**Subject: Arm on a floor track for machine tending**

Hello,

We install and maintain machine-tending cells for job shops, and we build our own equipment for them. We now need a six-axis arm that rides on a floor track between machines, with the track's electrical cabinet travelling on the carriage. We would build 60 a year.

The arm must reach 1.45 m from its vertical axis to the wrist centre and carry 6 kg. The work hangs on two 16 mm rods, 150 mm apart, with 30 N on each, centred up to 100 mm in front of the tool flange. Our tools fit a 63 mm flange with six M6 threads and a 6 mm dowel on a 50 mm circle. Machines stand on every side, so the arm must be able to face any direction.

The track needs at least 1.5 m of travel, covered in 2 s. Its footprint may be 4.0 by 0.9 m. The whole system goes from site to site on our lorry and may weigh 1,200 kg. It will be anchored to floors that are up to 5 mm out of level along the track.

It works indoors, inside a fence, where chips fly about. The cell has two stop channels. If either opens at full speed, the track must stop within 200 mm. The supply is three-phase, 230 V. Our arm controller stands outside the fence and powers the arm's motors.

Our fitters do repairs on site, so bearings and seals must be catalogue sizes. We aim at €40,000 for parts and labour, without the controller.

Please tell us what you would propose.

Regards,
Head of field equipment

**Design reasoning**

**What moves, and how hard**

I start with the masses. The arm will weigh about 250 to 270 kg, and carriage, drive and cabinet about 220 kg, so I size the track for 500 kg. Covering 1.5 m in 2 s needs a top speed near 1 m/s. I take 1.1 m/s and 2.5 m/s², which gives 1.5/1.1 + 1.1/2.5 = 1.8 s and asks for 500 × 2.5 = 1.25 kN, or 1.54 kN with the motor's rotor.

A ball screw loses here. With a 20 mm lead it would turn at 3,300 rpm, and a 32 mm screw with 2 m free between its supports whirls near 1,000 rpm. I choose a module 3 rack and a 25-tooth pinion, which advances 236 mm a turn. An 11.5 N m servo through a 10:1 planetary reducer gives 11.5 × 10 / 0.0375 = 3.1 kN, or 2.9 kN after losses. At 1.1 m/s the motor's 1.8 kW still leave 1.55 kN after losses. The motor's 7 kN peak would put 262 N m on the reducer, which stands 410.

The stroke is 1,700 mm. The carriage is 1,220 mm long, and each end needs 300 mm for shut bellows and stops, so the bed is 3,520 mm long. A solid 25 mm plate of 650 by 3,500 mm would weigh 446 kg. Beams and ties of 100 mm square tube with 5 mm walls weigh about 173 kg, which keeps the system under 1,200 kg. Two beams carry size 30 profile rails, 550 mm apart. A third carries the rack, since the 60 mm wide rail blocks leave only 20 mm beside them on a rail's beam. An M16 jack screw in each of the eight foot pads levels the bed by up to 10 mm. It is then shimmed and bolted down.

If the drive overruns, a hydraulic absorber takes the carriage. Its load is 303 J of motion, about 70 J in the motor's rotor and 2.9 kN of push over the 48 mm before a rubber pad is met, together about 510 J. It is rated for 620 J. A drive that pushed on at its 7 kN peak would make that about 710 J, over the rating. So the amplifier's current and speed limits are set to hold the push to 3 kN and the carriage to 1.1 m/s, which makes it 373 + 144 = 517 J.

**The arm's torque budget**

The links are 150 mm out from axis 1 to axis 2, then 700 mm and 600 mm: 1,450 mm in all. The carrier weighs about 1 kg, so the flange sees 70 N. With the arm stretched level, axis 2 holds roughly 118 N m from the lower arm, 172 from the elbow, 103 from the forearm, 64 from the wrist and 102 from load and carrier: 560 N m.

That number settles the upper arm. The drive gives 620 N m, so 9 kg more at the elbow would use up the rest. The elbow housing, its cover and the forearm's nose are therefore cast in aluminium. Motors in the wrist would be simpler, but two of 1.33 kg, moved 600 mm outward, add 16 N m and bring their cables across axis 4. I leave all three wrist motors at the elbow. Two of them drive belts, a hollow shaft and a centre shaft inside the forearm, then bevel and spur gears in the wrist.

The base, turning frame, lower arm and wrist fork are grey iron. The lower arm is a hollow beam with 6.5 mm walls. Even if axis 2's whole 1,200 N m peak reached its narrowest closed section, 106 by 79 mm, the stress would be 19 MPa.

**Gears at this price**

Bought precision reducers for axes 1 to 3 would be compact and nearly free of play, but they would take a large share of €40,000. I use spur trains. Axes 1 and 2 share one design: 108/17 × 83/17 × 87/21 = 128.5:1. A 5.4 N m motor gives 620 N m after a tenth of losses. With 86/22 at the motor it would give 590 N m, less than the 597 N m that axis 2 must hold if the arm comes out 20 kg heavier. The last pinion sees 1,200/0.135 = 8.9 kN at peak, about 460 MPa at the tooth root over 26 mm of face. That calls for case-hardened 16MnCr5.

The teeth are hobbed and hardened, not ground, so each mesh is cut with play for the distortion. On axes 1 to 3 the output bearing sits in an eccentric ring, which sets the last mesh to 0.02 mm before it is bonded.

The other axes:

| Axis | Needs | Rated |
|---|---|---|
| 3 | about 117 N m | 240 N m |
| 4 | 11 N m | 30 N m |
| 5 | 11 N m | 15 N m |
| 6, one rod loaded | 2.3 N m | 7 N m |

One crossed roller ring carries each of the first three outputs. Axis 2's peak reaches the ring of axis 1 as a tilting moment, a couple of 1,200/0.148 = 8 kN across its roller circle.

**A full turn with a hard stop**

A fixed pin that meets a fixed lug loses the width of both from the turn. I let the pin on the base push a dog that swings 17.6° either way under the turning frame. Axis 1 then has its full ±180°, and meets the stop 2° beyond.

**Making sixty a year**

Sixty sets don't pay for dies. The iron and aluminium housings are sand-cast and milled only where parts meet or move. The turning frame, lower arm, elbow housing and wrist fork are cast in printed sand, which needs no pattern; the others get draft. Heavy bosses need risers or chills. The cable hood, motor cover and caps are printed in PA12. Guards and cabinet are laser-cut and folded sheet. The bed is sawn, welded, and then milled where rails and rack sit. Servos, reducer, rails, bearings, seals, belts and bevel gears are bought.

**Cables and stopping**

The arm's harness rises through the hollow axis 1, crosses axis 2, runs inside the lower arm and enters the elbow through axis 3. The bores are 62 mm and 44 mm. The wires lie loose, so that they twist over a long length. An energy chain of 75 mm radius joins carriage and bed under a raised cover.

Each stop channel drops its own relay. Either relay cuts the track brake's 24 V and one channel of the amplifier's safe torque off. The brake holds 20 × 10 / 0.0375 = 5.3 kN at the rack.

**Assembly and service**

The bed is levelled first, then come rails, carriage and drive. The drive hangs in a saddle that lifts out through the carriage, and its wide bolt holes set the rack mesh. Each gear set of axes 1 to 3 is slid into mesh in a jig and lowered into its open cover as one. Base and turning frame go on the carriage together, then lower arm, upper arm, harness, covers and cabinet. The cabinet's door follows once the wiring is in. Six M4 screws hold it, and its zinc-plated sides lie on bare metal, which earths it. The wrist motors' belts are endless and sit behind a plate, so a new belt means opening the elbow.

**Check against the brief**

- Reach: met, 1,450 mm.
- 6 kg: to be tested. With the carrier, the flange holds about 7 kg. Axis 2 has 11 % in hand on estimated masses, but the arm may come out 20 kg heavier. Spread evenly, that is 8 % on the links' 457 N m and makes 597 N m in all, which leaves 4 % to the drive's rated 620 N m. Held still, that takes 597 / 128.5 = 4.6 of the motor's 5.4 N m, and short lifts can use the 1,200 N m peak. The test must show that the motor stays within its heat limit over a loaded working cycle; if it doesn't, axis 2 needs a stronger one, held to the same peak for the sake of gears and stops.
- Rods and tool flange: met, with 16 mm rods 150 mm apart and a 63 mm flange with six M6 threads and a 6 mm dowel on a 50 mm circle. The load's 100 mm overhang is to be tested: axis 5 needs 11 of its 15 N m to hold it.
- Any direction: met for turning, ±180°. Toward the cabinet the arm must reach over it, as the cabinet's top is 13.5 mm above axis 2.
- Travel: met, 1,700 mm. Time: 1.8 s by calculation, to be tested with the friction of rails and bellows; 2 s would need only 1.07 kN.
- Footprint: met, 3,532 by 779 mm over the screw heads.
- Mass: about 950 kg estimated, perhaps 1,010 kg if arm and track come out heavy; to be weighed.
- Floor: met, 10 mm of jacking.
- Chips: missed for the track. Bellows and guards cover it, but a slot 37 mm high stays open for the chain's bracket. A brush strip must close it; how it lets the bracket and the chain's cables pass, and its drag on the bellows, have to be worked out. To be tested for the arm, whose gears lie behind lip seals and sealed bearings. Missed for the cabinet too. With an open front, chips and hands could reach live parts, so it has a folded door on a rubber strip, which opens only with a hex key, but the gaps round the cables in its back must still be packed with sealing compound.
- Cabinet's heat: missed. The closed cabinet's 0.68 m² of free sheet sheds about 0.68 × 5.5 × 20 = 75 W when it is 20 °C warmer than the hall, and each stop from full speed can put up to 373 J into the braking resistor inside. What all its units give off over a working cycle has to be worked out before release; if it is more, the cabinet needs a cooler.
- Stop in 200 mm: to be tested. With the motor's rotor, braking takes 373 J / 5.3 kN = 70 mm, which leaves 130 mm, or 0.12 s, for relay and brake to act. The motor's maker must confirm that delay, and that the brake may take 373 J a stop; otherwise the track needs a separate brake made for it.
- Supply: met, three-phase 230 V.
- Your arm controller: open. Its cables run through the chain to the base's sockets. Please tell me whether it can drive these 230 V servos and read their positions over RS-485; if not, motors or measurement board must change.
- Bearings and seals: met, catalogue sizes. The spur gears are our own and must be stocked.
- Price: not costed; parts and labour must be added up against €40,000 before release. Unground spur trains, sand castings and printed covers serve it.

The brief sets no placing accuracy, but unground gears have a cost there. The play cut into axis 1's train adds up to about 0.9 mm at full reach, and to more away from the last mesh's tightest spot. If a job needs better, all three stages must be ground, and with less play.

The model still lacks the track's brush strip, and the sealing compound and any cooling for the cabinet, and still has axis 2's 5.4 N m motor and the unground gears.

design.py (build123d, millimetres) builds the pieces and their assembly, and ends with product, the parts list, where each made piece names the folder of its shop programs. Its other words: bodies: what moves as one, the first standing still; joins: how the copies of a body hold; joints: a tree, each at 0 in the pose drawn; stops: copies that meet at the end of a range; couples: gears, screws, belts and cables; followers: pushed along until they touch; order: each copy with the way it comes from, and how far; show: about six seconds of the product at work; stands: false if it is held, hung or bolted down; mounted: what a wall, door or bench holds; pushed: stays until it is moved on; slings: cloth or cord fast to two bodies; yearly: how many are made in a year; spec: the ratings, loads, sizes and flows of such a product; drives: what moves each axis; tools: tool points with their payload; harnesses: wires and cables with their ends, holds and runs, cut to length. Part 1 of 6:

FILE: design.py
"""Six-axis arm, 1.45 m reach and 6 kg, on a rack-driven floor track with a riding cabinet and a two-rod carrier."""

import functools
import math
from collections import defaultdict, namedtuple
from contextlib import contextmanager, nullcontext
from types import SimpleNamespace as Size

from build123d import *


# ---------------------------------------------------------------- how sizes are written
# A pair places a feature across its axis: (y, z) across X, (x, z) across Y, (x, y) across Z.
# Holes open toward `way` at `level`. kind: drill, tap, ream, seat (bored to a fit) or room (milled). head: counterbore.
Holes = namedtuple("Holes", "way level at d depth kind through head", defaults=("drill", False, None))
Stage = namedtuple("Stage", "module wheel pinion play")
Ring = namedtuple("Ring", "bore outside width")
Key = namedtuple("Key", "width height length sunk")


def polar(r, angle, about=(0, 0)):
    return about[0] + r * math.cos(math.radians(angle)), about[1] + r * math.sin(math.radians(angle))


def bolt_circle(d, count, start=0, about=(0, 0)):
    return [polar(d / 2, start + 360 * k / count, about) for k in range(count)]


def grid(firsts, seconds):
    return [(a, b) for a in firsts for b in seconds]


def both(half, middle=0):
    return middle - half, middle + half


def shaft_centres(axis, stages, angles):
    """Output, countershafts and motor of a spur train, each at its centre distance from the one before."""
    centres = [axis]
    for stage, angle in zip(stages, angles):
        centres.append(polar(stage.module * (stage.wheel + stage.pinion) / 2, angle, centres[-1]))
    return centres


def inset(circles, by):
    return [(a, b, r - by) for a, b, r in circles]


def clear(way, level, at, thread, depth, sunk=0):
    return Holes(way, level, at, CLEARANCE[thread], depth, "drill", True, (COUNTERBORE[thread], sunk) if sunk else None)


def tapped(way, level, at, thread, depth, through=False):
    return Holes(way, level, at, thread, depth, "tap", through)


def bearing_seat(way, level, at, number, end_float=0):
    """A blind H7 seat, relieved so that its shoulder touches the outer ring only."""
    ring = BEARINGS[number]
    return [Holes(way, level, [at], ring.outside - 4, ring.width + 1.5, "room"), Holes(way, level, [at], ring.outside, ring.width + end_float, "seat")]


def oil_holes(way, level, at, depth, sunk=1):
    """M10, spot-faced for the plug's seal."""
    return Holes(way, level, at, 10, depth, "tap", True, (19, sunk))


# ---------------------------------------------------------------- standard parts
PITCH = {3: 0.5, 4: 0.7, 5: 0.8, 6: 1, 8: 1.25, 10: 1.5, 12: 1.75, 16: 2}
CLEARANCE = {3: 3.4, 4: 4.5, 5: 5.5, 6: 6.6, 8: 9, 10: 11, 12: 13.5, 16: 17.5}
COUNTERBORE = {3: 6.5, 4: 8, 5: 10, 6: 11, 8: 15, 10: 18, 12: 20, 16: 26}
CAP_HEAD = {3: (5.5, 2.5), 4: (7, 3), 5: (8.5, 4), 6: (10, 5), 8: (13, 6), 10: (16, 8), 12: (18, 10), 16: (24, 14)}  # ISO 4762
BEARINGS = {
    684: Ring(4, 9, 4), 686: Ring(6, 13, 5), 698: Ring(8, 19, 6), 6001: Ring(12, 28, 8), 6002: Ring(15, 32, 9),
    6004: Ring(20, 42, 12), 6205: Ring(25, 52, 15), 6800: Ring(10, 19, 5), 6802: Ring(15, 24, 5), 6804: Ring(20, 32, 7),
    6805: Ring(25, 37, 7), 6807: Ring(35, 47, 7), 6812: Ring(60, 78, 10), 6902: Ring(15, 28, 7),
    638: Ring(8, 28, 9), 6000: Ring(10, 26, 8), 5902: Ring(15, 28, 18), 71805: Ring(25, 37, 7),
}
BEARING_KINDS = {638: "deep-groove", 5902: "combined needle and", 71805: "preload-matched angular-contact", **dict.fromkeys((6002, 6004, 6802, 6804, 6805, 6807, 6812, 6902), "sealed")}
SMALL_KEY, WRIST_KEY, MIDDLE_KEY, LARGE_KEY, TRACK_KEY = Key(3, 3, 6, 1.8), Key(4, 4, 10, 2.5), Key(6, 6, 10, 3.5), Key(8, 7, 14, 4), Key(8, 7, 32, 4)  # DIN 6885 A
CLIP = Size(width=12, band=1.5, tab=2, reach=7.5, post=45)  # DIN 3016
TIE_MOUNT = Size(width=14, foot=3, height=9.5, bridge=-14, slot=(9, 3.5))
DOWEL, LONG_DOWEL = Size(d=6, length=16, hole=9), Size(d=8, length=40, hole=7)  # ISO 2338
# The second pin of a pair: its lands let the holes' distance stray by 0.12 either way; its p6 shank, in an H7 hole, keeps it from turning
DIAMOND_PIN = Size(head=8, land=1, relief=1, play=0.04, press=0.016)
SHEAR_PIN, DAMPER_PIN = Size(d=8, length=20, wall=1.5, hole=11), Size(d=4, length=26, wall=0.8, hole=9)  # ISO 8752
LEAD_IN, PRESS, LIGHT_PRESS, BEARING_PRESS, PLAY, PILOT_PLAY = 0.5, 0.03, 0.02, 0.005, 0.05, 0.02
BOND, END_FLOAT, WHEEL_PRESS = 0.03, 0.3, 0.002  # gap for retaining compound; of a countershaft; share of a wheel's bore
# The arm's spur teeth are hobbed and hardened, and not ground. So each mesh is cut with the play, half off each tooth, that the quench (0.1 % of
# growth, 0.1 out of round) and the fits can use up, and an eccentric ring takes what is left out of the last mesh of axes 1 to 3
BEVEL_PLAY = 0.02  # of a lapped pair
EDGE_BREAK = 0.3  # of the guards' and the cabinet's cut edges
DRAFT = math.tan(math.radians(1.5))

# ---------------------------------------------------------------- axes and pose
SEAT = 237
SHOULDER = (150, 486.5)
LOWER_ARM, FOREARM, HAND, FOREARM_ASIDE = 700, 600, 65, -56
POSE = {1: 150.7, 2: 0, 3: -10.6, 4: -50.4, 5: 17.3, 6: 50.5}  # axis 1 counts from the base's nose
RANGE = {1: (-180, 180), 2: (-90, 150), 3: (-245, 65), 4: (-200, 200), 5: (-115, 115), 6: (-400, 400)}
STROKE = 1700

# ---------------------------------------------------------------- track
BED = Size(middle=-290, length=3320, half=325, axis_z=100, top=150, rail_x=275, rack_beam_x=70)
TUBE = Size(side=100, wall=5, corner=10)
BED_END = BED.length / 2 + TUBE.side
STATIONS = (-1530, -510, 510, 1530)
FOOT = Size(plate=30, pad=20, plate_length=240, pad_length=140, anchor_y=95, bolt_y=45, hole=16, jack=30)
# Anchors, jack screws and bolts stand between the beams. The bed is jacked level, shimmed under its pads and bolted down
LEFT_FOOT = Size(plate=260, pad=180, bolt_x=140, anchors=(130, 230))
RIGHT_FOOT = Size(plate=360, pad=280, bolt_x=150, anchors=(150, 335))
TIE_LENGTH, TIES = BED.rail_x + BED.rack_beam_x - TUBE.side, (-1020, 0, 1020)
RAIL = Size(width=28, height=26, length=3500, z=167, pitch=80, sunk=12)  # size 30 profile rail; it runs on over the end tubes to carry the shut bellows
BLOCK = Size(width=60, length=97, height=45, bolts=grid(both(20), both(20)), at=(-620, 200), port=41)  # greased from above, through an end cap
RACK = Size(module=3, side=30, pitch=125, bolt_x=55, sunk=9, length=2000)
RAIL_SEAT = Size(width=50, length=RAIL.length / 2, height=RAIL.z - BED.top, shoulder=2)
RACK_SEAT = Size(width=25, length=RACK.length / 2, height=RAIL.z - BED.top)
RAIL_SEAT_HOLES = tapped("+Z", RAIL_SEAT.height, [(0, RAIL.pitch * (k + 0.5)) for k in range(round(RAIL_SEAT.length / RAIL.pitch))], 8, RAIL_SEAT.height, True)
RACK_SEAT_HOLES = tapped("+Z", RACK_SEAT.height, [(0, RACK.pitch * (k + 0.5)) for k in range(8)], 8, RACK_SEAT.height, True)
RACK_HOLES = clear("+Z", RACK.side, [(RACK.bolt_x, y) for _, out in RACK_SEAT_HOLES.at for y in both(out)], 8, RACK.side, RACK.sunk)
GUARD = Size(sheet=2, left=-332, right=442, under=60, top=264, hood_x=281, hood_top=326, length=BED_END - 8, at=both(BED_END / 2),
             screws=(-660, -220, 220, 660), slots=(-145, 55, 255), slot=(24, 5), spacer=3)
SWITCH = Size(x=348, z=(105, 175), at=(-880, -715, 880), screws=both(12), shelf=135)  # limit, home, limit
SWITCH_SCREWS = [y - GUARD.at[0] + s for y in SWITCH.at[:2] for s in SWITCH.screws]
BEAM_HOLES = tapped("+X", TUBE.side / 2, [(g + y, 0) for g in GUARD.at for y in (*GUARD.screws, *SWITCH_SCREWS)], 5, TUBE.wall, True)
STOP = Size(height=80, length=140, width=100, x=-170, face=BED_END - 150, pad=(100, 60, 8), hole=30)
ABSORBER = Size(d=33, body=108, stroke=50, rod=10, button=(25, 10), foot=(64, 20, 40), feet=(-20, -95), bolt_x=24)
ABSORBER_HOLES = tapped("+Z", 0, grid(both(ABSORBER.bolt_x), ABSORBER.feet), 8, 18)
BED_EARTH = tapped("+Z", TUBE.side / 2, [(313, 0)], 5, TUBE.wall, True)
END_TUBE_HOLES = [BED_EARTH, *[tapped(way, level, [(x, 0) for x in GUARD.slots], 4, TUBE.wall, True) for way, level in (("-Y", -50), ("+Y", 50))]]
CLINCH_NUT = Size(thread=4, hole=5.4, d=8, height=2)
CHAIN = Size(x=399, y=-690, radius=75, width=66, height=35, inside=(52, 25), pitch=47, straight=11, bundle=30)
CHAIN_LOW = GUARD.under + GUARD.sheet + CHAIN.height / 2
CHAIN_HIGH = CHAIN_LOW + 2 * CHAIN.radius
BELLOWS = Size(half=325, top=268, skirt=172, fold=22, folds=54, cloth=0.6, stiffener=Size(every=3, thick=1, depth=30, foot=250, under=185))

CARRIAGE = Size(half=325, front=-900, back=320, thick=25, window=(158, 136))
DRIVE = Size(at=(110, -470), pilot=110, circle=130, reducer=139, motor=207, socket=157, flange=130, motor_circle=145)
SADDLE = Size(ears=108, wall=(62, 76), half=65, thick=12.5, bolts=grid(both(94), both(50)), hole=13)  # hangs in the window and lifts out with the drive; wide holes set the mesh
PINION = Size(teeth=25, play=0.04, bore=25, face=35, height=39, hub=50, z=164)
# A felt pinion runs in the rack behind the drive and is fed through its hollow axle by a lubricator on top of the carriage
FELT = Size(teeth=18, play=0.2, behind=9, axle=12, bore=4, thread=10, stud=11, lubricator=(22, 114))  # behind: in pitches
FELT_AT = (DRIVE.at[0] - RACK.module * (PINION.teeth - FELT.teeth) / 2, DRIVE.at[1] + FELT.behind * math.pi * RACK.module)
NIPPLE = Size(thread=6, stud=5.5, flats=7, bore=2)  # DIN 71412 A
CABINET = Size(x=(-130, 270), y=(-880, -680), height=500, sheet=3, entry_z=21, entries=(-60, -25, 143, 180), entry=20, door_screws=[(-868, z) for z in (360, 530, 700)])  # the door's screws stand above the chain cover
BASE_BOLTS = [(0, 215), (-150, -180), (150, -180)]
BASE_PINS = [(-150, -150), (150, -150)]
CABINET_BOLTS = grid((-100, 240), (-850, -780))
DRIVE_BOLTS = [(DRIVE.at[0] + x, DRIVE.at[1] + y) for x, y in SADDLE.bolts]
ABSORBER_BOLTS = [(STOP.x + x, end + side * y) for end, side in ((CARRIAGE.back, 1), (CARRIAGE.front, -1)) for x, y in ABSORBER_HOLES.at]
CHAIN_BOLTS = [(305, y) for y in both(20, CHAIN.y)]
CARRIAGE_POST, CARRIAGE_EARTH = (232, -590), (35.5, -805)
END_PLATE_BOLTS = [(x, -CARRIAGE.thick / 2) for x in (-250, 0, 250)]
FLAG_BOLTS = [(y, -CARRIAGE.thick / 2) for y in both(12, BED.middle)]
CARRIAGE_HOLES = Size(
    blocks=clear("+Z", 0, [(x + a, y + b) for x, y in grid(both(BED.rail_x), BLOCK.at) for a, b in BLOCK.bolts], 8, CARRIAGE.thick, 9),
    grease=tapped("+Z", 0, grid(both(BED.rail_x), (BLOCK.at[0] - BLOCK.port, BLOCK.at[1] + BLOCK.port)), NIPPLE.thread, CARRIAGE.thick, True),
    felt=tapped("+Z", 0, [FELT_AT], FELT.thread, CARRIAGE.thick, True),
    arm=tapped("+Z", 0, BASE_BOLTS, 16, CARRIAGE.thick, True),
    pins=Holes("+Z", 0, BASE_PINS, DOWEL.d, CARRIAGE.thick, "ream", True),
    drive=tapped("+Z", 0, DRIVE_BOLTS, 10, CARRIAGE.thick, True),
    absorbers=clear("+Z", 0, ABSORBER_BOLTS, 8, CARRIAGE.thick, 9),
    cabinet=tapped("+Z", 0, CABINET_BOLTS, 8, CARRIAGE.thick, True),
    chain=tapped("+Z", 0, [*CHAIN_BOLTS, CARRIAGE_POST, CARRIAGE_EARTH], 6, 12),
    front=tapped("-Y", CARRIAGE.front, END_PLATE_BOLTS, 5, 12),
    back=tapped("+Y", CARRIAGE.back, END_PLATE_BOLTS, 5, 12),
    flag=tapped("+X", CARRIAGE.half, FLAG_BOLTS, 5, 12),
)
DRIVE_PLATE_HOLES = Size(
    pilot=Holes("-Z", -SADDLE.thick, [(0, 0)], DRIVE.pilot, SADDLE.thick, "seat", True),
    reducer=clear("-Z", -SADDLE.thick, bolt_circle(DRIVE.circle, 4, 45), 8, SADDLE.thick, 7),
    carriage=Holes("+Z", CARRIAGE.thick + SADDLE.thick, SADDLE.bolts, SADDLE.hole, SADDLE.thick, "drill", True),
)

# Folded sheet: the middle line of the section across `axis`, its extent along it, and the holes.
Folded = namedtuple("Folded", "axis line span sheet holes")
GUARD_SPAN, GUARD_SCREWS = both(GUARD.length / 2), [(y, BED.axis_z) for y in GUARD.screws]
END_GUARD = Folded("Z", [(GUARD.left + 1, 20), (GUARD.left + 1, -1), (GUARD.right - 1, -1), (GUARD.right - 1, 20)], (GUARD.under, GUARD.top), 2, [])
FAR_GUARD = END_GUARD._replace(line=[(x, -y) for x, y in END_GUARD.line])
SIDE_GUARD = Folded("Y", [(GUARD.left + 3, GUARD.top), (GUARD.left + 3, GUARD.under)], GUARD_SPAN, 2, [clear("-X", GUARD.left + 2, GUARD_SCREWS, 5, 2)])
TROUGH = Folded("Y", [(BED.half + 1, 125), (BED.half + 1, GUARD.under + 1), (GUARD.right - 5, GUARD.under + 1), (GUARD.right - 5, 165)], GUARD_SPAN, 2, [
    clear("+X", BED.half + 2, GUARD_SCREWS, 5, 2), clear("+X", BED.half + 2, [(y, BED.axis_z) for y in SWITCH_SCREWS], 5, 2),
    Holes("+X", GUARD.right - 4, [(y, 150) for y in GUARD.screws], CLINCH_NUT.hole, 2, "drill", True),
    Holes("+X", GUARD.right - 4, [(y, BED.axis_z) for y in (*GUARD.screws, *SWITCH_SCREWS)], 11, 2, "drill", True),  # for the driver
    Holes("+Z", GUARD.under + 2, [(x, CHAIN.y - BED.middle - GUARD.at[0] - 12) for x in both(20, CHAIN.x)], CLINCH_NUT.hole, 2, "drill", True)])
CABLE_WINDOW = Size(y=340, z=88, size=(180, 40))
CHAIN_COVER = Folded("Y", [(GUARD.right - 3, 135), (GUARD.right - 3, GUARD.hood_top - 1), (GUARD.hood_x + 1, GUARD.hood_top - 1), (GUARD.hood_x + 1, 305)],
                     GUARD_SPAN, 2, [clear("+X", GUARD.right - 2, TROUGH.holes[2].at, 4, 2)])
SWITCH_BRACKET = Folded("Y", [(BED.half + 3, 88), (BED.half + 3, SWITCH.shelf - 1), (363, SWITCH.shelf - 1)], both(22), 2, [
    clear("+X", BED.half + 4, [(y, BED.axis_z) for y in SWITCH.screws], 5, 2), Holes("+Z", SWITCH.shelf, [(SWITCH.x, 0)], 18.5, 2, "drill", True)])
FLAG = Folded("Y", [(CARRIAGE.half + 1, -2), (CARRIAGE.half + 1, -56), (360, -56)], both(20, BED.middle), 2, [clear("+X", CARRIAGE.half + 2, FLAG_BOLTS, 5, 2)])
CHAIN_BRACKET = Folded("Y", [(290, 1.5), (335, 1.5), (335, 26.5), (432, 26.5)], both(35, CHAIN.y), 3, [
    clear("+Z", 3, CHAIN_BOLTS, 6, 3), clear("+Z", 28, [(x, CHAIN.y) for x in both(20, CHAIN.x)], 5, 3)])
BELLOWS_PLATE = Size(half=BELLOWS.half, z=(-CARRIAGE.thick, BELLOWS.top - SEAT), sheet=3, holes=clear("+Y", 3, END_PLATE_BOLTS, 5, 3))
BELLOWS_LENGTH = BED_END - (CARRIAGE.back - CARRIAGE.front) / 2 - BELLOWS_PLATE.sheet

# ---------------------------------------------------------------- cabinet: pairs are (x, z) above the floor
PANEL = Size(x=(-105, 245), z=(277, 697), sheet=4, standoff=15)
PANEL_Y = CABINET.y[1] - CABINET.sheet - PANEL.standoff - PANEL.sheet
TOP_HAT = Size(width=35, height=7.5, crown=27, sheet=1)  # EN 60715
TOP_RAIL, LOW_RAIL = Size(x=52, z=624, length=250), Size(x=39, z=424, length=140)
DUCT = Size(width=25, height=45, length=300, wall=1.5, lip=0.5, pitch=12.5, slot=6.5, screws=both(135), level=[(98, 512), (98, 296)], upright=(-64.5, 433))
# Where fingers are broken out of a duct's upper and lower wall, from its middle
DUCT_GATES = {"Top": ((-134, -96, -72, -8, 24, 40, 56, 80, 92), (-82, -62, -38, -28, 22, 43, 94, 118)), "Bottom": ((-78, -38, 22), (-78, -38, 22)), "Upright": ((-79,), ())}
BREAKER_X, RELAY_X, PLC_X, SUPPLY_AT, SERVO_AT = -36, (2.5, 25.5), 121, (202, 618.5), [(153, 407), (204, 407)]
TERMINAL_X, RELAY_PITCH = [5.5 + 10 * k for k in range(8)], 5.5
RAIL_SCREWS = [[(x, rail.z) for x in both(rail.length / 2 - 20, rail.x)] for rail in (TOP_RAIL, LOW_RAIL)]
DUCT_SCREWS = [[(x + s, z) for x, z in DUCT.level for s in DUCT.screws], [(DUCT.upright[0], DUCT.upright[1] + s) for s in DUCT.screws]]
UNIT_SCREWS = [(x, z + s) for x, z in SERVO_AT for s in both(75)] + [(SUPPLY_AT[0], z) for z in both(51, SUPPLY_AT[1])]
EARTH_SCREW = (35.5, 472)
PANEL_POSTS = RAIL_SCREWS[0] + DUCT_SCREWS[0]
PANEL_HOLES = [clear("-Y", 0, PANEL_POSTS, 4, PANEL.sheet), tapped("-Y", 0, RAIL_SCREWS[1] + DUCT_SCREWS[1] + UNIT_SCREWS + [EARTH_SCREW], 4, PANEL.sheet, True)]
CABINET_SHELL = Folded("Z", [(CABINET.x[0] + 1.5, CABINET.y[0]), (CABINET.x[0] + 1.5, CABINET.y[1] - 1.5), (CABINET.x[1] - 1.5, CABINET.y[1] - 1.5), (CABINET.x[1] - 1.5, CABINET.y[0])],
                       (SEAT, SEAT + CABINET.height), 3, [clear("+Y", CABINET.y[1], PANEL_POSTS, 4, 3),
                       Holes("+Y", CABINET.y[1], [(x, SEAT + CABINET.entry_z) for x in CABINET.entries], CABINET.entry, 3, "drill", True),
                       *[tapped(way, x, CABINET.door_screws, 4, 3, True) for way, x in zip(("-X", "+X"), CABINET.x)]])
# The door's sides lie on the shell's; its front stands off by the thickness of the seal
CABINET_DOOR = Folded("Z", [(CABINET.x[0] - 1, CABINET.y[0] + 20), (CABINET.x[0] - 1, CABINET.y[0] - 3), (CABINET.x[1] + 1, CABINET.y[0] - 3), (CABINET.x[1] + 1, CABINET.y[0] + 20)],
                      CABINET_SHELL.span, 2, [clear(way, x, CABINET.door_screws, 4, 2) for way, x in (("-X", CABINET.x[0] - 2), ("+X", CABINET.x[1] + 2))])
CABINET_FLOOR_HOLES = [clear("+Z", CABINET.sheet, CABINET_BOLTS, 8, CABINET.sheet), clear("+Z", CABINET.sheet, [CARRIAGE_EARTH], 6, CABINET.sheet)]
EARTH_LUG = 0.8  # thick
EARTH_WASHERS = {4: Ring(4.3, 8, 0.5), 5: Ring(5.3, 10, 0.6), 6: Ring(6.4, 11, 0.7)}  # DIN 6798 A, pressed flat

# ---------------------------------------------------------------- motors and spur trains
# Heights in a train run from the driven link's face toward the motor.
MAIN_MOTOR = Size(name="Main motor", flange=110, side=100, plate=13, stator=105, brake=139, length=187, cap=92, pilot=95, circle=115, bolt=8, hole=9, screw=25, shaft=19, out=26, ring=96, seal=Ring(19, 30, 7), socket=(54, 165),
                  grams=(4300, 1500, 1100, 400), bought="AC servo motor 230 V 1.7 kW 5.4 N m with 24 V power-off brake and resolver")
ELBOW_MOTOR = Size(name="Elbow motor", flange=80, side=78, plate=8, stator=85, brake=113, length=135, cap=70, pilot=70, circle=90, bolt=5, hole=5.5, screw=16, shaft=14, out=20, ring=72, seal=Ring(14, 24, 7), socket=(50, 45),
                   grams=(1900, 650, 550, 200), bought="AC servo motor 230 V 750 W 2.4 N m with 24 V power-off brake and resolver")
WRIST_MOTOR = Size(name="Wrist motor", flange=60, side=58, plate=6, stator=55, brake=78, length=95, cap=54, pilot=50, circle=70, bolt=4, hole=5.5, screw=14, shaft=8, out=32, ring=None, seal=None, socket=(-4, 102),
                   grams=(700, 220, 300, 110), bought="AC servo motor 230 V 200 W 0.64 N m with 24 V power-off brake, resolver and flying leads")
MOTOR_PILOT = 3  # how far it stands out of the flange
MAIN = Size(name="Main", stages=[Stage(2.5, 108, 17, 0.12), Stage(1.5, 83, 17, 0.14), Stage(1.25, 87, 21, 0.16)], wheels=[(57, 83), (85, 101), (103, 115)],
            joint=48, floor=117, face=163, motor=MAIN_MOTOR, pinion_hub=(32, 130, 159),
            ring=Ring(90, 210, 25), ring_at=30, ring_seat=216, inner_circle=112, outer_circle=187, bolts=12, bolt=8, wheel_screw=55, ring_screw=25, link_circle=100, link_bolt=10,  # RU148
            seal=Ring(130, 160, 12), spigot=80, bore=62, sleeve_seal=Ring(70, 85, 8), sleeve_floor=117,
            shafts=[Size(low=6205, high=6004, collar=30, seat=28, neck=25, key=LARGE_KEY), Size(low=6002, high=6002, collar=19, seat=18, neck=17, key=MIDDLE_KEY)])
ELBOW = Size(name="Elbow", stages=[Stage(2, 84, 17, 0.1), Stage(1, 82, 17, 0.11), Stage(0.8, 80, 17, 0.12)], wheels=[(60, 78), (80, 94), (96, 104)],
             joint=58, floor=106, face=140, motor=ELBOW_MOTOR, pinion_hub=(24, 116, 136),
             ring=Ring(80, 165, 22), ring_at=36, ring_seat=169, inner_circle=97, outer_circle=148, bolts=10, bolt=5, wheel_screw=45, ring_screw=25, link_circle=76, link_bolt=8,  # RU124
             seal=Ring(110, 130, 12), spigot=60, bore=44, sleeve_seal=Ring(50, 62, 7), sleeve_floor=82,
             shafts=[Size(low=5902, high=6001, collar=19, seat=18, neck=15, key=MIDDLE_KEY), Size(low=698, high=638, collar=11, seat=10, neck=9.5, key=SMALL_KEY)])
ROLL = Size(name="Roll", stages=[Stage(1, 114, 17, 0.12), Stage(0.7, 134, 17, 0.12)], wheels=[(4, 16), (22, 30)], joint=-3, floor=32, face=80, motor=WRIST_MOTOR,
            pinion_hub=(17, 44, 68), shafts=[Size(low=698, high=698, collar=11, seat=10, neck=9.5, key=SMALL_KEY)])
SPIGOT, HUB_PILOT, CLOCK_RADIUS = 5, 12, 46
SETTING_RING = Size(throw=0.15, notch=(4, 3))  # a quarter turn either way alters the last mesh's play by 0.11
NECK_Z, SHOULDER_Y, ELBOW_Y, ROLL_X = 150, -152, -135, 172  # where each train's heights start
CENTRES_1 = shaft_centres((0, 0), MAIN.stages, (145, 230, 270))
CENTRES_2 = shaft_centres(SHOULDER, MAIN.stages, (272, 353.5, 278))
CENTRES_3 = shaft_centres((0, 0), ELBOW.stages, (168, 279, 275))
ROLL_ANGLES = (300, 62)
CENTRES_4 = shaft_centres((0, 0), ROLL.stages, ROLL_ANGLES)
ROLL_SIDESTEP = (6.5, 2.2, 25)  # how far the countershaft's front bearing rises and moves out to pass the output wheel, and its room


def case_holes(train, centres, axis, zero, rim, dowels):
    """What is machined in a gear case: seats from the cover's side, the motor's seat from the other."""
    low, high, motor, seal = "-" + axis, "+" + axis, train.motor, train.sleeve_seal
    return Size(
        sleeve=Holes(low, zero + train.sleeve_floor, centres[:1], seal.bore + 4, 25, "room", True),
        seal=Holes(low, zero + train.sleeve_floor, centres[:1], seal.outside, seal.width, "seat"),
        bearings=[hole for shaft, at in zip(train.shafts, centres[1:]) for hole in bearing_seat(low, zero + train.floor, at, shaft.high)],
        rim=tapped(low, zero + train.joint, rim, 6, 14),
        dowels=Holes(low, zero + train.joint, dowels, DOWEL.d, DOWEL.hole + 3, "ream"),
        pinion=Holes(high, zero + train.face, centres[-1:], train.pinion_hub[0] + 6, train.face - train.wheels[-1][0] + 2, "room"),
        pilot=Holes(high, zero + train.face, centres[-1:], motor.pilot, 4, "seat"),
        motor=tapped(high, zero + train.face, bolt_circle(motor.circle, 4, 45, centres[-1]), motor.bolt, motor.screw - motor.plate + 2),
    )


def throw_angle(centres):
    """In the middle of its travel, a setting ring's throw stands square to the last mesh's line of centres."""
    (a, b), (c, d) = centres[:2]
    return math.degrees(math.atan2(d - b, c - a)) + 90


def cover_holes(train, centres, axis, zero, rim, dowels, outer, high_rim=26):
    """What is machined in a gear cover; its screws sit 6 below the joint."""
    high, joint, ring = "+" + axis, zero + train.joint, zero + train.ring_at
    return Size(
        hub=Holes(high, joint, centres[:1], train.seal.bore + 6, train.joint - outer, "room", True),
        seal=Holes(high, joint, centres[:1], train.seal.outside, train.joint - train.ring_at + train.seal.width + 2, "seat"),
        ring=Holes(high, joint, [polar(-SETTING_RING.throw, throw_angle(centres), centres[0])], train.ring_seat, train.joint - train.ring_at, "seat"),
        ring_bolts=tapped(high, ring, bolt_circle(train.outer_circle, train.bolts, 0, centres[0]), train.bolt, 11),
        bearings=[hole for shaft, at in zip(train.shafts, centres[1:]) for hole in bearing_seat(high, joint, at, shaft.low, END_FLOAT)],
        dowels=Holes(high, joint, dowels, DOWEL.d, DOWEL.hole - 3, "ream"),
        rim=clear("-" + axis, joint - high_rim, rim, 6, high_rim, high_rim - 6),
    )


def link_holes(train, way, face, at, floor, zero=0):
    """Where a link is bolted to a train's output hub, through a floor of that thickness; a dowel keeps the axis's zero."""
    inner, outward = face + floor * (1 if way[0] == "+" else -1), ("-" if way[0] == "+" else "+") + way[1]
    return Size(pilot=Holes(outward, face, [at], train.spigot, floor, "seat", True),
                bolts=clear(way, inner, bolt_circle(train.link_circle, train.bolts, 180 / train.bolts, at), train.link_bolt, floor, 2),
                dowel=Holes(outward, face, [polar(CLOCK_RADIUS, zero, at)], DOWEL.d, DOWEL.hole, "ream"))


# ---------------------------------------------------------------- base
BASE = Size(skirt=[(0, 0), (242, 0), (241, 36), (239, 37), (234, 84), (229, 92), (133, 92), (85, 131), (65, 131), (64, NECK_Z), (0, NECK_Z)],
            hollow=[(0, -5), (227, -5), (220, 72), (212, 80), (126, 80), (76, 120), (0, 120)],
            nose=305, foot=41, deck=92, rear=-343, box=146, wall=12, shoulder=128, lug_x=204, lug=42, pin=(0, 285), pin_seat=103,
            window=(-112, 112, 26, 124), bolt_seat=20, nose_room=(236, 47), toe=(34, 313, 34), column=(-159, -126))
BASE_LUG = [(-170, 120), (-174, 143), (-222, 143), (-262, 78), (-250, 61), (-256, 52), (-246, 43), (-225, 43), (-205, 120)]
BASE_LINK = link_holes(MAIN, "-Z", NECK_Z, (0, 0), 30, 90)
BASE_POST = (-17, -120)
EARTH_RIB = Size(x=(-137, -92), y=(-270, -254), z=42, screw=(-101, 52))  # faces the rear window
PLATE = Size(half=132, z=(10, 140), sheet=3, screws=grid((-122, 0, 122), (18, 132)), power=(-53, 49), signal=(-14, 107), signal_cut=20, earth=(-1, 86))
POWER_SOCKET = Size(cut=(82, 35), flange=(115, 45), screws=grid(both(51.5), both(16)), collar=(93, 43, 29), insert=(77, 34, 12))  # bulkhead housing, size 16B
BUTTON = Size(at=[(17 * k - 102, 81) for k in range(6)], d=12, pitch=0.75, depth=20)  # one for each brake
BOARD = Size(x=(8, 108), z=(32, 118), thick=1.6, standoff=10, screws=grid((13, 103), (37, 113)))
BATTERY = Size(at=(-69, 107), screws=[(x, 107) for x in both(36, -69)])
POWER_SCREWS, SIGNAL_SCREWS = [(PLATE.power[0] + x, PLATE.power[1] + z) for x, z in POWER_SOCKET.screws], grid(both(10, PLATE.signal[0]), both(10, PLATE.signal[1]))
PLATE_HOLES = Size(rim=clear("-Y", -PLATE.sheet, PLATE.screws, 5, PLATE.sheet), signal=Holes("-Y", -PLATE.sheet, [PLATE.signal], PLATE.signal_cut, PLATE.sheet, "drill", True),
                   buttons=Holes("-Y", -PLATE.sheet, BUTTON.at, BUTTON.d + 0.3, PLATE.sheet, "drill", True), power=tapped("-Y", -PLATE.sheet, POWER_SCREWS, 4, PLATE.sheet, True),
                   earth=tapped("+Y", 0, [PLATE.earth], 4, PLATE.sheet, True),
                   small=tapped("-Y", -PLATE.sheet, SIGNAL_SCREWS + BOARD.screws + BATTERY.screws, 3, PLATE.sheet, True))
# The pin stands on the floor of a socket at its full diameter. It holds the drive's peak at 400 MPa; an overrun at full speed
# bends it by about 17 degrees at 14 kN, and it is then drawn by the thread in its top and replaced
STOP_PIN = Size(d=19, height=68, socket=48, vent=8)
STOP_PIN_HOLE = tapped("+Z", STOP_PIN.height, [(0, 0)], 8, 12)
BASE_HOLES = Size(
    link=BASE_LINK,
    front=clear("+Z", BASE.deck, BASE_BOLTS[:1], 16, BASE.deck, BASE.deck - BASE.bolt_seat),
    rear=clear("+Z", NECK_Z, BASE_BOLTS[1:], 16, NECK_Z, NECK_Z - BASE.bolt_seat),
    pins=Holes("-Z", 0, BASE_PINS, DOWEL.d, DOWEL.hole, "ream"),
    stop=Holes("+Z", BASE.pin_seat, [BASE.pin], STOP_PIN.d, STOP_PIN.socket, "seat"),
    air=Holes("+Z", BASE.pin_seat - STOP_PIN.socket, [BASE.pin], STOP_PIN.vent, BASE.pin_seat - STOP_PIN.socket - BASE.nose_room[1], "drill", True),
    post=tapped("-Z", 74, [BASE_POST], 6, 12),
    earth=tapped("-Y", EARTH_RIB.y[0], [EARTH_RIB.screw], 5, EARTH_RIB.y[1] - EARTH_RIB.y[0], True),
    plate=tapped("-Y", BASE.rear, PLATE.screws, 5, 11),
    vents=Holes("+Y", BASE.nose + 3, [(x, 40) for x in both(7)], 10, 18, "drill", True),
)

# ---------------------------------------------------------------- turning frame: x forward, y left, z above the seat
CASE_WALL = 15
CASE_1 = [(0, 0, 163), (*CENTRES_1[1], 84), (-232, 107, 18), (-232, -100, 18)]
CASE_2 = [(*SHOULDER, 162), (190, 347, 122)]
FRAME = Size(top=260, deck=303, rear=-250, sides=(-99, 97), corner=(-222, 81), front=130, back=-27, plinth=-10, boss=69, boss_y=(-71, 3), pad=122,
             eye=(0, 596), eye_d=42, eye_y=(-49, -27), well=283)  # corner: the x and the y at which the deck's left rear corner is cut off
HOOD = Size(outline=[(-71, 330, 26), (140, 330, 26), (214, 360, 26), (*SHOULDER, 90), (-47, 365, 50)], shoulder=93, end=113, wall=3, sleeve=Ring(6.4, 9, 108),
            screws=[(104, 513), (196, 513), (110, 345)], washer=Ring(6.4, 18, 1.6), cushion=Ring(9, 17, 3), squeeze=0.6)
BUTTRESS, BUTTRESS_ROUND = [(-97, 255), (130, 255), (130, 470), (-6, 470), (-97, 393)], 55
DECK_BLEND = Size(radius=10, haunch=(270, 124, -128))  # haunch: its height at the deck's left side, the y where it meets the case, its front end
FRAME_POCKET = [(-85, FRAME.well), (48, FRAME.well), (48, 332), (-14, 432), (-85, 368)]
FRAME_PADS = [([(-75, 390), (-5, 286), (45, 320), (-25, 426)], -110), ([(-75, 390), (-40, 338), (10, 373), (-25, 426)], -114)]
FRAME_POST = (66, 436)
RIM_1 = [polar(154.5, a) for a in (-95, -60, -22, 22, 60)] + [(-40, 158), (-128, 166), (-222, 124), (-242.5, 75), (-242.5, -25), (-222, -113), (-120, -135)]
RIM_2 = [polar(154.5, a, SHOULDER) for a in (0, 40, 80, 120, 160, 200)] + [polar(114.5, a, CASE_2[1][:2]) for a in (215, 260, 325, 0)] + [(50, 358), (304.5, 418)]
DOWELS_1, DOWELS_2 = [polar(154.5, 0), (-242.5, -65)], [polar(154.5, 100, SHOULDER), polar(114.5, 238, CASE_2[1][:2])]
FRAME_HOLES = Size(
    one=case_holes(MAIN, CENTRES_1, "Z", NECK_Z, RIM_1, DOWELS_1), two=case_holes(MAIN, CENTRES_2, "Y", SHOULDER_Y, RIM_2, DOWELS_2),
    hood=tapped("+Y", FRAME.plinth, [*HOOD.screws, FRAME_POST], 6, 12),
    fill=oil_holes("+Z", FRAME.deck, [(-200, 58)], FRAME.deck - NECK_Z - MAIN.floor, 4),  # filled to 43 under the deck, half way up the motor's pinion
)
PAN = Size(rim=186, belly=169, belly_r=162, skirt=133, skirt_r=105, lugs=[(-225, -95), (-225, 72)], lug=38, lug_z=156, mark=(-60, -137), plug=(-195, 128), plug_z=171, well=(114, 147, 179))
# The base's pin swings this dog to the end of its slot, so that axis 1 stops 2 degrees past either end of its full turn
DOG = Size(pivot=-188, slot=44, swing=17.6, length=104, width=20, thick=10, top=172, rim=16, pad=(-248, -170, 25))
DOG_FLOAT = 0.8  # under the pins' heads: the rolled plate strays by 0.45, and paint takes 0.25
DOG_PIN = Size(d=16, socket=21, head=(22, 3), play=0.3)  # both stand deep in the pan, so that the stop pin gives first
DOG_HOLES = Holes("-Z", DOG.top, [(DOG.pivot, 0), (DOG.pivot - DOG.slot, 0)], DOG_PIN.d, DOG_PIN.socket, "seat")
PAN_HOLES = Size(train=cover_holes(MAIN, CENTRES_1, "Z", NECK_Z, RIM_1, DOWELS_1, PAN.skirt - NECK_Z, 42), oil=oil_holes("-Z", PAN.plug_z, [PAN.plug], NECK_Z + MAIN.joint - PAN.plug_z))
SHOULDER_COVER = Size(rim=-116, flat=-139, slope=(58, 74), boss=-150, boss_r=96, stop=(95, 134, 216, 264), stop_top=-161.5)
SHOULDER_COVER_HOLES = Size(train=cover_holes(MAIN, CENTRES_2, "Y", SHOULDER_Y, RIM_2, DOWELS_2, 2),
                            oil=[oil_holes("-Y", SHOULDER_COVER.flat, [at], 35, sunk) for at, sunk in (((200, 365), 4), ((190, 252), 19))])  # fill and drain

# ---------------------------------------------------------------- lower arm: z up from axis 2
# Sections: z, half depth, inner face, outer face.
ARM_ROWS = [(30, 81, -153, -243), (65, 77.5, -153, -243), (110, 76, -153, -243), (175, 74, -154, -244), (250, 71, -160, -248), (335, 66, -170, -256),
            (420, 61, -180, -264), (495, 57, -188, -270), (560, 54, -191.5, -271), (620, 53, -192, -271), (680, 53, -192, -271)]
ARM = Size(wall=6.5, corner=5, posts=[(6, 117), (10, 606)], window=(0, 606), buffer=(-231, 568), horn=[(60, -13), (98, -12), (101, 9), (94, 29), (56, 29)])
LOW_HUB = Size(at=(0, 0), r=88, inner=SHOULDER_Y, outer=-244, floor=18, mouth=120, blend=(78, 40), screws=[(x, 100) for x in both(45)])
TOP_HUB = Size(at=(0, LOWER_ARM), r=68, inner=ELBOW_Y + FOREARM_ASIDE, outer=-272, floor=16, mouth=94, blend=(53, 30), screws=[(0, z) for z in both(58, LOWER_ARM)])
# A lug beside each hub backs two dampers of 95 Shore A polyurethane, which meet the gear cover's sector 2 degrees past the ends of axes 2 and 3.
# They bear 14 and 11 MPa at the drives' peaks; an overrun at full speed, 200 and 30 J, shortens them by about two fifths
DAMPER = Size(at=LOW_HUB.at, r=117, faces=(56, 124), width=38, length=50, y=(-164, -141), fixings=[(0, 39)], room=4)
ELBOW_DAMPER = Size(at=TOP_HUB.at, r=86.5, faces=(-11, 21), width=27, length=15, y=(-193, -174), fixings=[(x, 10.5) for x in both(6.5)])
DAMPER_SCREW = Size(d=8, shoulder=16, thread=6, stud=11, head=(13, 5.5))  # ISO 7379


def on_damper(damper, out, back):
    """The place that lies so far outward from the middle of each of a lug's two damper faces, and so far behind it."""
    return [polar(back, face + inward, polar(damper.r + out, face, damper.at)) for face, inward in zip(damper.faces, (90, -90))]


def damper_fixings(damper):
    return [at for fixing in damper.fixings for at in on_damper(damper, *fixing)]


ARM_EARTH = (-10, 93)
CLAMP_COVER = Size(size=(56, 42), height=7, screws=[(x, ARM.window[1]) for x in both(22)])
ARM_HOLES = Size(
    low=link_holes(MAIN, "-Y", LOW_HUB.inner, LOW_HUB.at, LOW_HUB.floor), top=link_holes(ELBOW, "-Y", TOP_HUB.inner, TOP_HUB.at, TOP_HUB.floor),
    mouths=[Holes("-Y", hub.outer, [hub.at], hub.mouth, 9, "room", True) for hub in (LOW_HUB, TOP_HUB)],
    windows=[Holes("-Y", hub.outer, [at], d, 9, "room", True) for hub, at, d in ((LOW_HUB, (0, 98), 56), (TOP_HUB, ARM.window, 34))],
    covers=[tapped("-Y", LOW_HUB.outer, LOW_HUB.screws, 4, 9), tapped("-Y", TOP_HUB.outer, TOP_HUB.screws + CLAMP_COVER.screws, 4, 11)],
    posts=[Holes("+Y", DAMPER.y[1], ARM.posts[:1], 6, DAMPER.y[1] - LOW_HUB.inner + LOW_HUB.floor, "tap", True, (8, DAMPER.y[1] - LOW_HUB.inner)),
           tapped("+Y", TOP_HUB.inner, ARM.posts[1:], 6, TOP_HUB.floor, True)],
    damper_screws=tapped("+Y", DAMPER.y[0], damper_fixings(DAMPER), DAMPER_SCREW.thread, DAMPER_SCREW.stud + 1, True),
    damper_pins=Holes("+Y", ELBOW_DAMPER.y[0], damper_fixings(ELBOW_DAMPER), DAMPER_PIN.d, DAMPER_PIN.hole),
    earth=tapped("+Y", LOW_HUB.inner, [ARM_EARTH], 6, LOW_HUB.floor, True),
    buffer=tapped("-X", -57, [ARM.buffer], 8, 11, True),
)
HUB_CAP = Size(thick=8, boss=4, lip=4, low_r=64, low_boss=70, top_r=57, top_boss=60,
               fan=[(-55, 30), (55, 30), (55, 78), (70, 112), (38, 128), (0, 133), (-38, 128), (-70, 112), (-55, 78)])

# ---------------------------------------------------------------- elbow housing: x along the forearm, from axis 3
BOX = Size(rear=-21, front=128, face=140, y=(-42, 127), under=-136, tops=[(-21, 97), (45, 95), (128, 82)], bevel=15, wall=6,
           bolts=[(-30, -108), (115, -108), (115, 56), (45, 70)], screws=[(115, 56), (40, 86), (45, -124)], pads=[(94, 36), (34, 36), (60, -16)],
           dowels=[(85, 74), (-34, -85)])
CASE_3 = [(0, 0, 108), (-74, 0, 83)]
GEAR_BLOCK = [(*CENTRES_3[1], 52), (*CENTRES_3[3], 53)]
RIM_3 = [polar(100, a) for a in (-108, -65, -22, 22, 65, 108)] + [(-137, -40), (-78, 75)]
CASE_EAR = Size(outline=[(-130, 71, 12), (-133, 42, 12)], y=-54)
DOWELS_3 = [polar(100, 0), (-100, -71)]
HOUSING_HOLES = Size(
    train=case_holes(ELBOW, CENTRES_3, "Y", ELBOW_Y, RIM_3, DOWELS_3),
    ear=tapped("-Y", CASE_EAR.y, [CASE_EAR.outline[0][:2]], 6, BOX.y[0] - CASE_EAR.y, True),
    front=tapped("+X", BOX.front, BOX.bolts, 8, 20), rear=tapped("-X", BOX.rear, BOX.screws, 5, 11),
    pads=tapped("+Y", BOX.y[1] + 2, BOX.pads, 10, 8, True), dowels=Holes("+X", BOX.front, BOX.dowels, DOWEL.d, DOWEL.hole + 3, "ream"),
)
ELBOW_COVER = Size(rim=-86, flat=-104, slope=(14, 30), crown=-116, crown_r=82, boss=-133.5, boss_r=70, plugs=[(-121, 27), (-109, -36)],
                   stop=(68, 100, 88, 102))
ELBOW_COVER_HOLES = Size(train=cover_holes(ELBOW, CENTRES_3, "Y", ELBOW_Y, RIM_3, DOWELS_3, 1.5), oil=oil_holes("-Y", -107, ELBOW_COVER.plugs, 30))
MOTOR_COVER = Size(r=168, wall=3, waist=70, slope=0.55, bulge=(-113, -16), end=154)
COVER_NOTCH = Size(halves=[(44, -60), (11, -17)], corner=8, depth=20)  # half width and y; a square edge where the gear block comes through the cover's wall
NOSE = Size(outline=[(0, 0, 74), (*CENTRES_4[1], 60)], room=[(0, 0, 61), (*CENTRES_4[1], 50), (*CENTRES_4[2], 10)], corner=(50, 47, 15), step=180, root=196, knee=232, end=314, radii=(70, 57, 52.5),
            bolts=[polar(68, a) for a in (35, 90, 145, 200)] + [(-29, -65), (77.5, -19.5)] + [polar(55.5, a, CENTRES_4[1]) for a in (255, 330)],
            dowels=[polar(68, 62), polar(68, 222)], seal=Ring(70, 85, 8), bearing=6812)
NOSE_HOLES = Size(
    bore=Holes("-X", ROLL_X, [(0, 0)], 72, NOSE.end - ROLL_X, "core", True),
    rear=Holes("-X", ROLL_X, [(0, 0)], 78, 10, "seat"), sidestep=Holes("-X", ROLL_X, [CENTRES_4[1]], ROLL_SIDESTEP[2], -ROLL.joint, "room"),
    shaft=bearing_seat("-X", ROLL_X - ROLL.joint, CENTRES_4[1], ROLL.shafts[0].low, END_FLOAT),
    bolts=tapped("-X", BOX.face, NOSE.bolts, 5, 13), dowels=Holes("-X", BOX.face, NOSE.dowels, DOWEL.d, DOWEL.hole, "ream"),
    front=Holes("+X", NOSE.end, [(0, 0)], 78, 22, "seat"), seal=Holes("+X", NOSE.end, [(0, 0)], NOSE.seal.outside, 9, "seat"),
)
# The gears of axes 4 to 6 run in fluid grease, which is pumped in and let out at M6 plugs
NOSE_PLUGS = [tapped("-Y", -NOSE.outline[0][2], [(156, 0)], 6, 14, True), tapped("-Z", CENTRES_4[1][1] - NOSE.outline[1][2], [(156, CENTRES_4[1][0])], 6, 11, True)]
BELT = Size(pitch=5, large=40, small=12, width=9, back=1.7, inset=0.57, groove=(3.2, 2.1), face=10)  # HTD 5M
BELT_5 = Size(length=325, motor=polar(94.9, 278.5), x=116, hub=25, bearing=6805, shaft=15, flats=13)
BELT_6 = Size(length=375, motor=polar(120.4, 309), x=103, hub=15, bearing=6802, shaft=8, flats=6)
MOTOR_PLATE = Size(x=(92, 100), corner=5.5, posts=[(-12, 42), (98, 28), (104, -50), (-24, -52)], dowels=[(30, 30), (102, -15)],
                   outline=[(-20, 50), (-20, 24), (-32, 10), (-32, -60), (-17, -66), (-17, -125), (105, -125), (105, -62), (112, -58), (112, 30), (100, 38), (20, 38), (-4, 50)])
WRIST_MOTORS = [CENTRES_4[2], BELT_5.motor, BELT_6.motor]
PLATE_POST = (86, 30)
SHAFT_SEAL = Ring(BELT_5.shaft, 21, 3)
TUBE_SEAL = Ring(BELT_5.shaft, 24, 7)  # one at each end keeps the grease of the gear rooms out of the forearm tube
FRONT_PLATE_HOLES = Size(
    box=clear("+X", BOX.face, BOX.bolts, 8, 12, 7), shaft=bearing_seat("+X", BOX.face, CENTRES_4[1], ROLL.shafts[0].high),
    dowels=Holes("+X", BOX.face, NOSE.dowels, DOWEL.d, 12, "ream", True),
    ways=[Holes("-X", BOX.front, [(0, 0)], 33, 8, "room"), Holes("-X", BOX.front, CENTRES_4[2:], 21, 12, "room", True)],
    seal=Holes("+X", BOX.face, [(0, 0)], SHAFT_SEAL.outside, 12, "seat", True),
    housing=Holes("-X", BOX.front, BOX.dowels, DOWEL.d, DOWEL.hole - 3, "ream"), motors=Holes("-X", BOX.front, MOTOR_PLATE.dowels, LONG_DOWEL.d, LONG_DOWEL.hole, "ream"),
    seats=[Holes("-X", BOX.front, [at], BEARINGS[n].outside, BEARINGS[n].width, "seat") for at, n in (((0, 0), BELT_5.bearing), (CENTRES_4[2], 6802))],
    nose=clear("-X", BOX.front, NOSE.bolts, 5, 12, 6), posts=tapped("-X", BOX.front, MOTOR_PLATE.posts, 5, 7.5),
)
MOTOR_PLATE_HOLES = Size(
    pilot=Holes("+X", MOTOR_PLATE.x[1], WRIST_MOTORS[:1], WRIST_MOTOR.pilot, 8, "seat", True),
    slides=Holes("+X", MOTOR_PLATE.x[1], WRIST_MOTORS[1:], WRIST_MOTOR.pilot + 2, 8, "room", True),  # wide, to tension the belts
    way=Holes("+X", MOTOR_PLATE.x[1], [(0, 0)], 21, 8, "room", True), seat=Holes("+X", MOTOR_PLATE.x[1], [(0, 0)], 24, 5, "seat"),
    motors=tapped("+X", MOTOR_PLATE.x[1], [p for at in WRIST_MOTORS for p in bolt_circle(WRIST_MOTOR.circle, 4, 45, at)], 4, 8, True),
    posts=clear("+X", MOTOR_PLATE.x[1], MOTOR_PLATE.posts, 5, 8), tie=tapped("+X", MOTOR_PLATE.x[1], [PLATE_POST], 6, 8, True),
    dowels=Holes("+X", MOTOR_PLATE.x[1], MOTOR_PLATE.dowels, LONG_DOWEL.d, 8, "ream", True),
)

# ---------------------------------------------------------------- forearm tube (along its own z) and wrist (x from axis 5)
WRIST_JOINT, TUBE_BORE = 467, 40
TUBE_SKIN = [(103, 315), (104, 316), (94, 415), (94, 429), (99, 430), (99, 434), (122, 458), (124, 461), (124, WRIST_JOINT)]
WRIST_BOLTS = grid(both(15), both(48))
ROLL_BOLTS = bolt_circle(50, 6)
TUBE_HOLES = Size(wheel=tapped("-Z", ROLL_X, ROLL_BOLTS, 5, 12), wrist=tapped("+Z", WRIST_JOINT, WRIST_BOLTS, 6, 15))

ROLL_WHEEL_HOLES = clear("+Z", ROLL.wheels[0][1], ROLL_BOLTS, 5, ROLL.wheels[0][1])
CHEEK_GEARS = Size(module=0.7, wheel=92, idler=62, pinion=17, play=0.08, y=(36, 47))
IDLER_X = -CHEEK_GEARS.module * (CHEEK_GEARS.wheel + CHEEK_GEARS.idler) / 2
APEX_X = IDLER_X - CHEEK_GEARS.module * (CHEEK_GEARS.idler + CHEEK_GEARS.pinion) / 2
Bevel = namedtuple("Bevel", "module teeth mate face bore hub")  # hub: steps of (diameter, distance from the apex)
TILT_CROWN, TILT_PINION = Bevel(1.5, 45, 15, 10, 10 + BOND, [(66, 16), (20, 20)]), Bevel(1.5, 15, 45, 10, 10, [(18.5, 35), (23, 37.45), (20 + BEARING_PRESS, 53)])
TURN_CROWN, TURN_PINION = Bevel(1, 45, 15, 7, 10 + BOND, [(44, 11), (20, 20)]), Bevel(1, 15, 45, 7, 6 + PLAY, [(12, 23.5), (9, 30)])
MITRE = Bevel(1.5, 20, 20, 7, 12, [(27, 17), (25 + BEARING_PRESS, 24)])  # 340 MPa at the root under the peak of axis 6
CROWN_KEY, MITRE_KEY = 16, 18  # from the apex
HOLLOW_SHAFT = Size(start=114.5, end=476, bore=10, flats=(21, 11))
CENTRE_SEAL = Ring(BELT_6.shaft, 12, 3)  # in the tilt pinion, behind its bush: keeps the grease out of the hollow shaft and off the belts
CENTRE_SEAL_SEAT = Holes("+Z", FOREARM + APEX_X - HOLLOW_SHAFT.end, [(0, 0)], CENTRE_SEAL.outside, CENTRE_SEAL.width + END_FLOAT, "seat")
CENTRE_SHAFT = Size(start=95, shoulder=FOREARM + APEX_X - TURN_PINION.hub[-1][1], seat=503, neck=5, journal=545, end=549.5, flats=19)
FORK = Size(root=WRIST_JOINT - FOREARM, flange=-121, r=42, gap=25, throat=(-42, 12), face=48, floor=35, chamber=(21, 35.5), nose_bearing=-55,
            barrel=[(0, -133), (62, -133), (62, -120), (60.5, -90), (57.5, -55), (53, -15), (0, -15)],
            side=[(-133, -66), (-100, -58), (-46, -41.5), (0, -41.5), (0, 41.5), (-46, 41.5), (-100, 58), (-133, 66)],
            cover=[(0, 0, 42), (-80, 0, 32)], screws=[polar(38, 40), polar(38, -40), (-33, 30), (-33, -30), (-94, 20), (-94, -20)])
CHEEK_COVER = Size(rows=[(48, 0, 0), (52, 0.5, 0.5), (56.5, 7, 9), (59, 18, 22)], button=21, top=62, rib=(-84, 6, 61))  # y, inset at the axis, inset at the root
CARRIER = Size(d=86, x=(-139, -127), boss=(40, -119), rear=-145, seal_at=-143, bearing=6804)
FORK_HOLES = Size(
    carrier=Holes("-X", FORK.root, [(0, 0)], CARRIER.d, CARRIER.x[1] - FORK.root, "seat"),
    bolts=Holes("-X", FORK.root, WRIST_BOLTS, CLEARANCE[6], FORK.flange - FORK.root, "drill", True),
    nose=Holes("-X", FORK.nose_bearing, [(0, 0)], BEARINGS[684].outside, 5, "ream"),
    **{name: Size(way=Holes(way, s * FORK.floor, [(0, 0)], BEARINGS[n].outside - 4, 10, "room", True),
                  pivot=Holes(way, s * FORK.floor, [(0, 0)], BEARINGS[n].outside + BOND * (s > 0), 8, "seat"),
                  cross=Holes(way, s * FORK.floor, [(APEX_X, 0)], 16, 14, "room", True), seats=Holes(way, s * FORK.floor, [(APEX_X, 0)], BEARINGS[6800].outside + BOND, 11, "seat"),
                  idler=Holes(way, s * FORK.floor, [(IDLER_X, 0)], BEARINGS[6000].bore, 9, "ream"), cover=tapped(way, s * FORK.face, FORK.screws, 3, 7))
       for name, way, s, n in (("left", "+Y", 1, 6807), ("right", "-Y", -1, 6902))},
)
CHEEK_COVER_HOLES = clear("+Y", 59, FORK.screws, 3, 11, 9)
CHEEK_SEAT = bearing_seat("-Y", FORK.face, (APEX_X, 0), 698, END_FLOAT)  # steadies the cross pinion
CHEEK_PLUG = tapped("+Y", CHEEK_COVER.rib[2], [(-32, 0)], 6, CHEEK_COVER.rib[2] - FORK.face, True)
FORK_PLUG = tapped("-Z", -FORK.chamber[1] - 6, [(APEX_X, 0)], 6, 7, True)
TILT = Size(r=41, half=24, shoulder=30, nose=50, nose_d=47, room=33, bearings=(27, 34), stack=41, seal=Ring(28, 35, 4), bolts=bolt_circle(26, 4, 45))
BEARING_NUT = Size(thread=40, pitch=1, start=TILT.stack + 2, end=47.5, collar=(TILT.nose + 0.3, 55), flats=45)  # clamps the outer rings and carries the seal
TILT_HOLES = Size(
    room=Holes("+X", TILT.nose, [(0, 0)], TILT.room, TILT.nose + 17.5, "room"), seat=Holes("+X", TILT.nose, [(0, 0)], BEARINGS[71805].outside, TILT.nose - TILT.bearings[0], "seat"),
    pilot=Holes("+Y", TILT.half, [(0, 0)], 18, 13, "seat", True), bolts=tapped("+Y", TILT.half, TILT.bolts, 5, 15, True),
    way=Holes("-Y", -TILT.half, [(0, 0)], TILT.room - 0.5, 22, "room", True), mitre=Holes("-Y", -TILT.half, [(0, 0)], BEARINGS[6805].outside + BOND, 7, "seat"),
)
TILT_PLUG = tapped("-Z", -TILT.r, [(0, 0)], 6, TILT.r - TILT.room / 2 + 1, True)
TILT_WHEEL_HOLES = clear("+Z", CHEEK_GEARS.y[1], TILT.bolts, 5, CHEEK_GEARS.y[1] - TILT.half, 6)
FLANGE = Size(d=63, thick=8, recess=(31.5, 5), start=11.3, washer=Ring(5.3, 15, 1.2), bolts=bolt_circle(50, 6, 30), dowel=polar(25, 60))
FLANGE_END_HOLE = tapped("-Z", FLANGE.start, [(0, 0)], 5, 11)
FLANGE_HOLES = [tapped("+Z", HAND, FLANGE.bolts, 6, FLANGE.thick, True), Holes("+Z", HAND, [FLANGE.dowel], DOWEL.d, 5, "ream")]

# ---------------------------------------------------------------- tool: z out of the flange
TOOL = Size(thick=12, half=30, shoulder=65, end=100, neck=5, corner=7, rods=[(-13, z) for z in both(75)], rod=(16, 182), stud=(8, 22, 15), collar=(27, 8, 32), ring=(30, 8))
TOOL_HOLES = Size(flange=clear("+Z", TOOL.thick, FLANGE.bolts, 6, TOOL.thick, 7), dowel=Holes("+Z", TOOL.thick, [FLANGE.dowel], DOWEL.d, TOOL.thick, "ream", True),
                  rods=clear("+Z", TOOL.thick, TOOL.rods, 8, TOOL.thick), sockets=Holes("+Z", TOOL.thick, TOOL.rods, TOOL.rod[0], 2, "seat"))


# ================================================================ sketches and features
CUT, KEEP = Mode.SUBTRACT, Mode.INTERSECT
PLANES = {"X": Plane.YZ, "Y": Plane.XZ, "Z": Plane.XY}
WAYS = {sign + axis: Vector(*[float(sign + "1") * (axis == a) for a in "XYZ"]) for sign in "+-" for axis in "XYZ"}
Turned = namedtuple("Turned", "outside inside", defaults=((),))  # (diameter, z) from one end to the other


def level(axis, at):
    return PLANES[axis].offset(-at if axis == "Y" else at)


def seat(way, at=0, pair=(0, 0)):
    """A place at that level and pair, with its z along `way`."""
    plane = level(way[1], at)
    return Plane(plane.from_local_coords(tuple(pair)), x_dir=plane.x_dir, z_dir=WAYS[way]).location


def discs(d, *at):
    with BuildSketch() as sketch:
        with Locations(*[tuple(p) for p in at or [(0, 0)]]):
            Circle(d / 2)
    return sketch.sketch
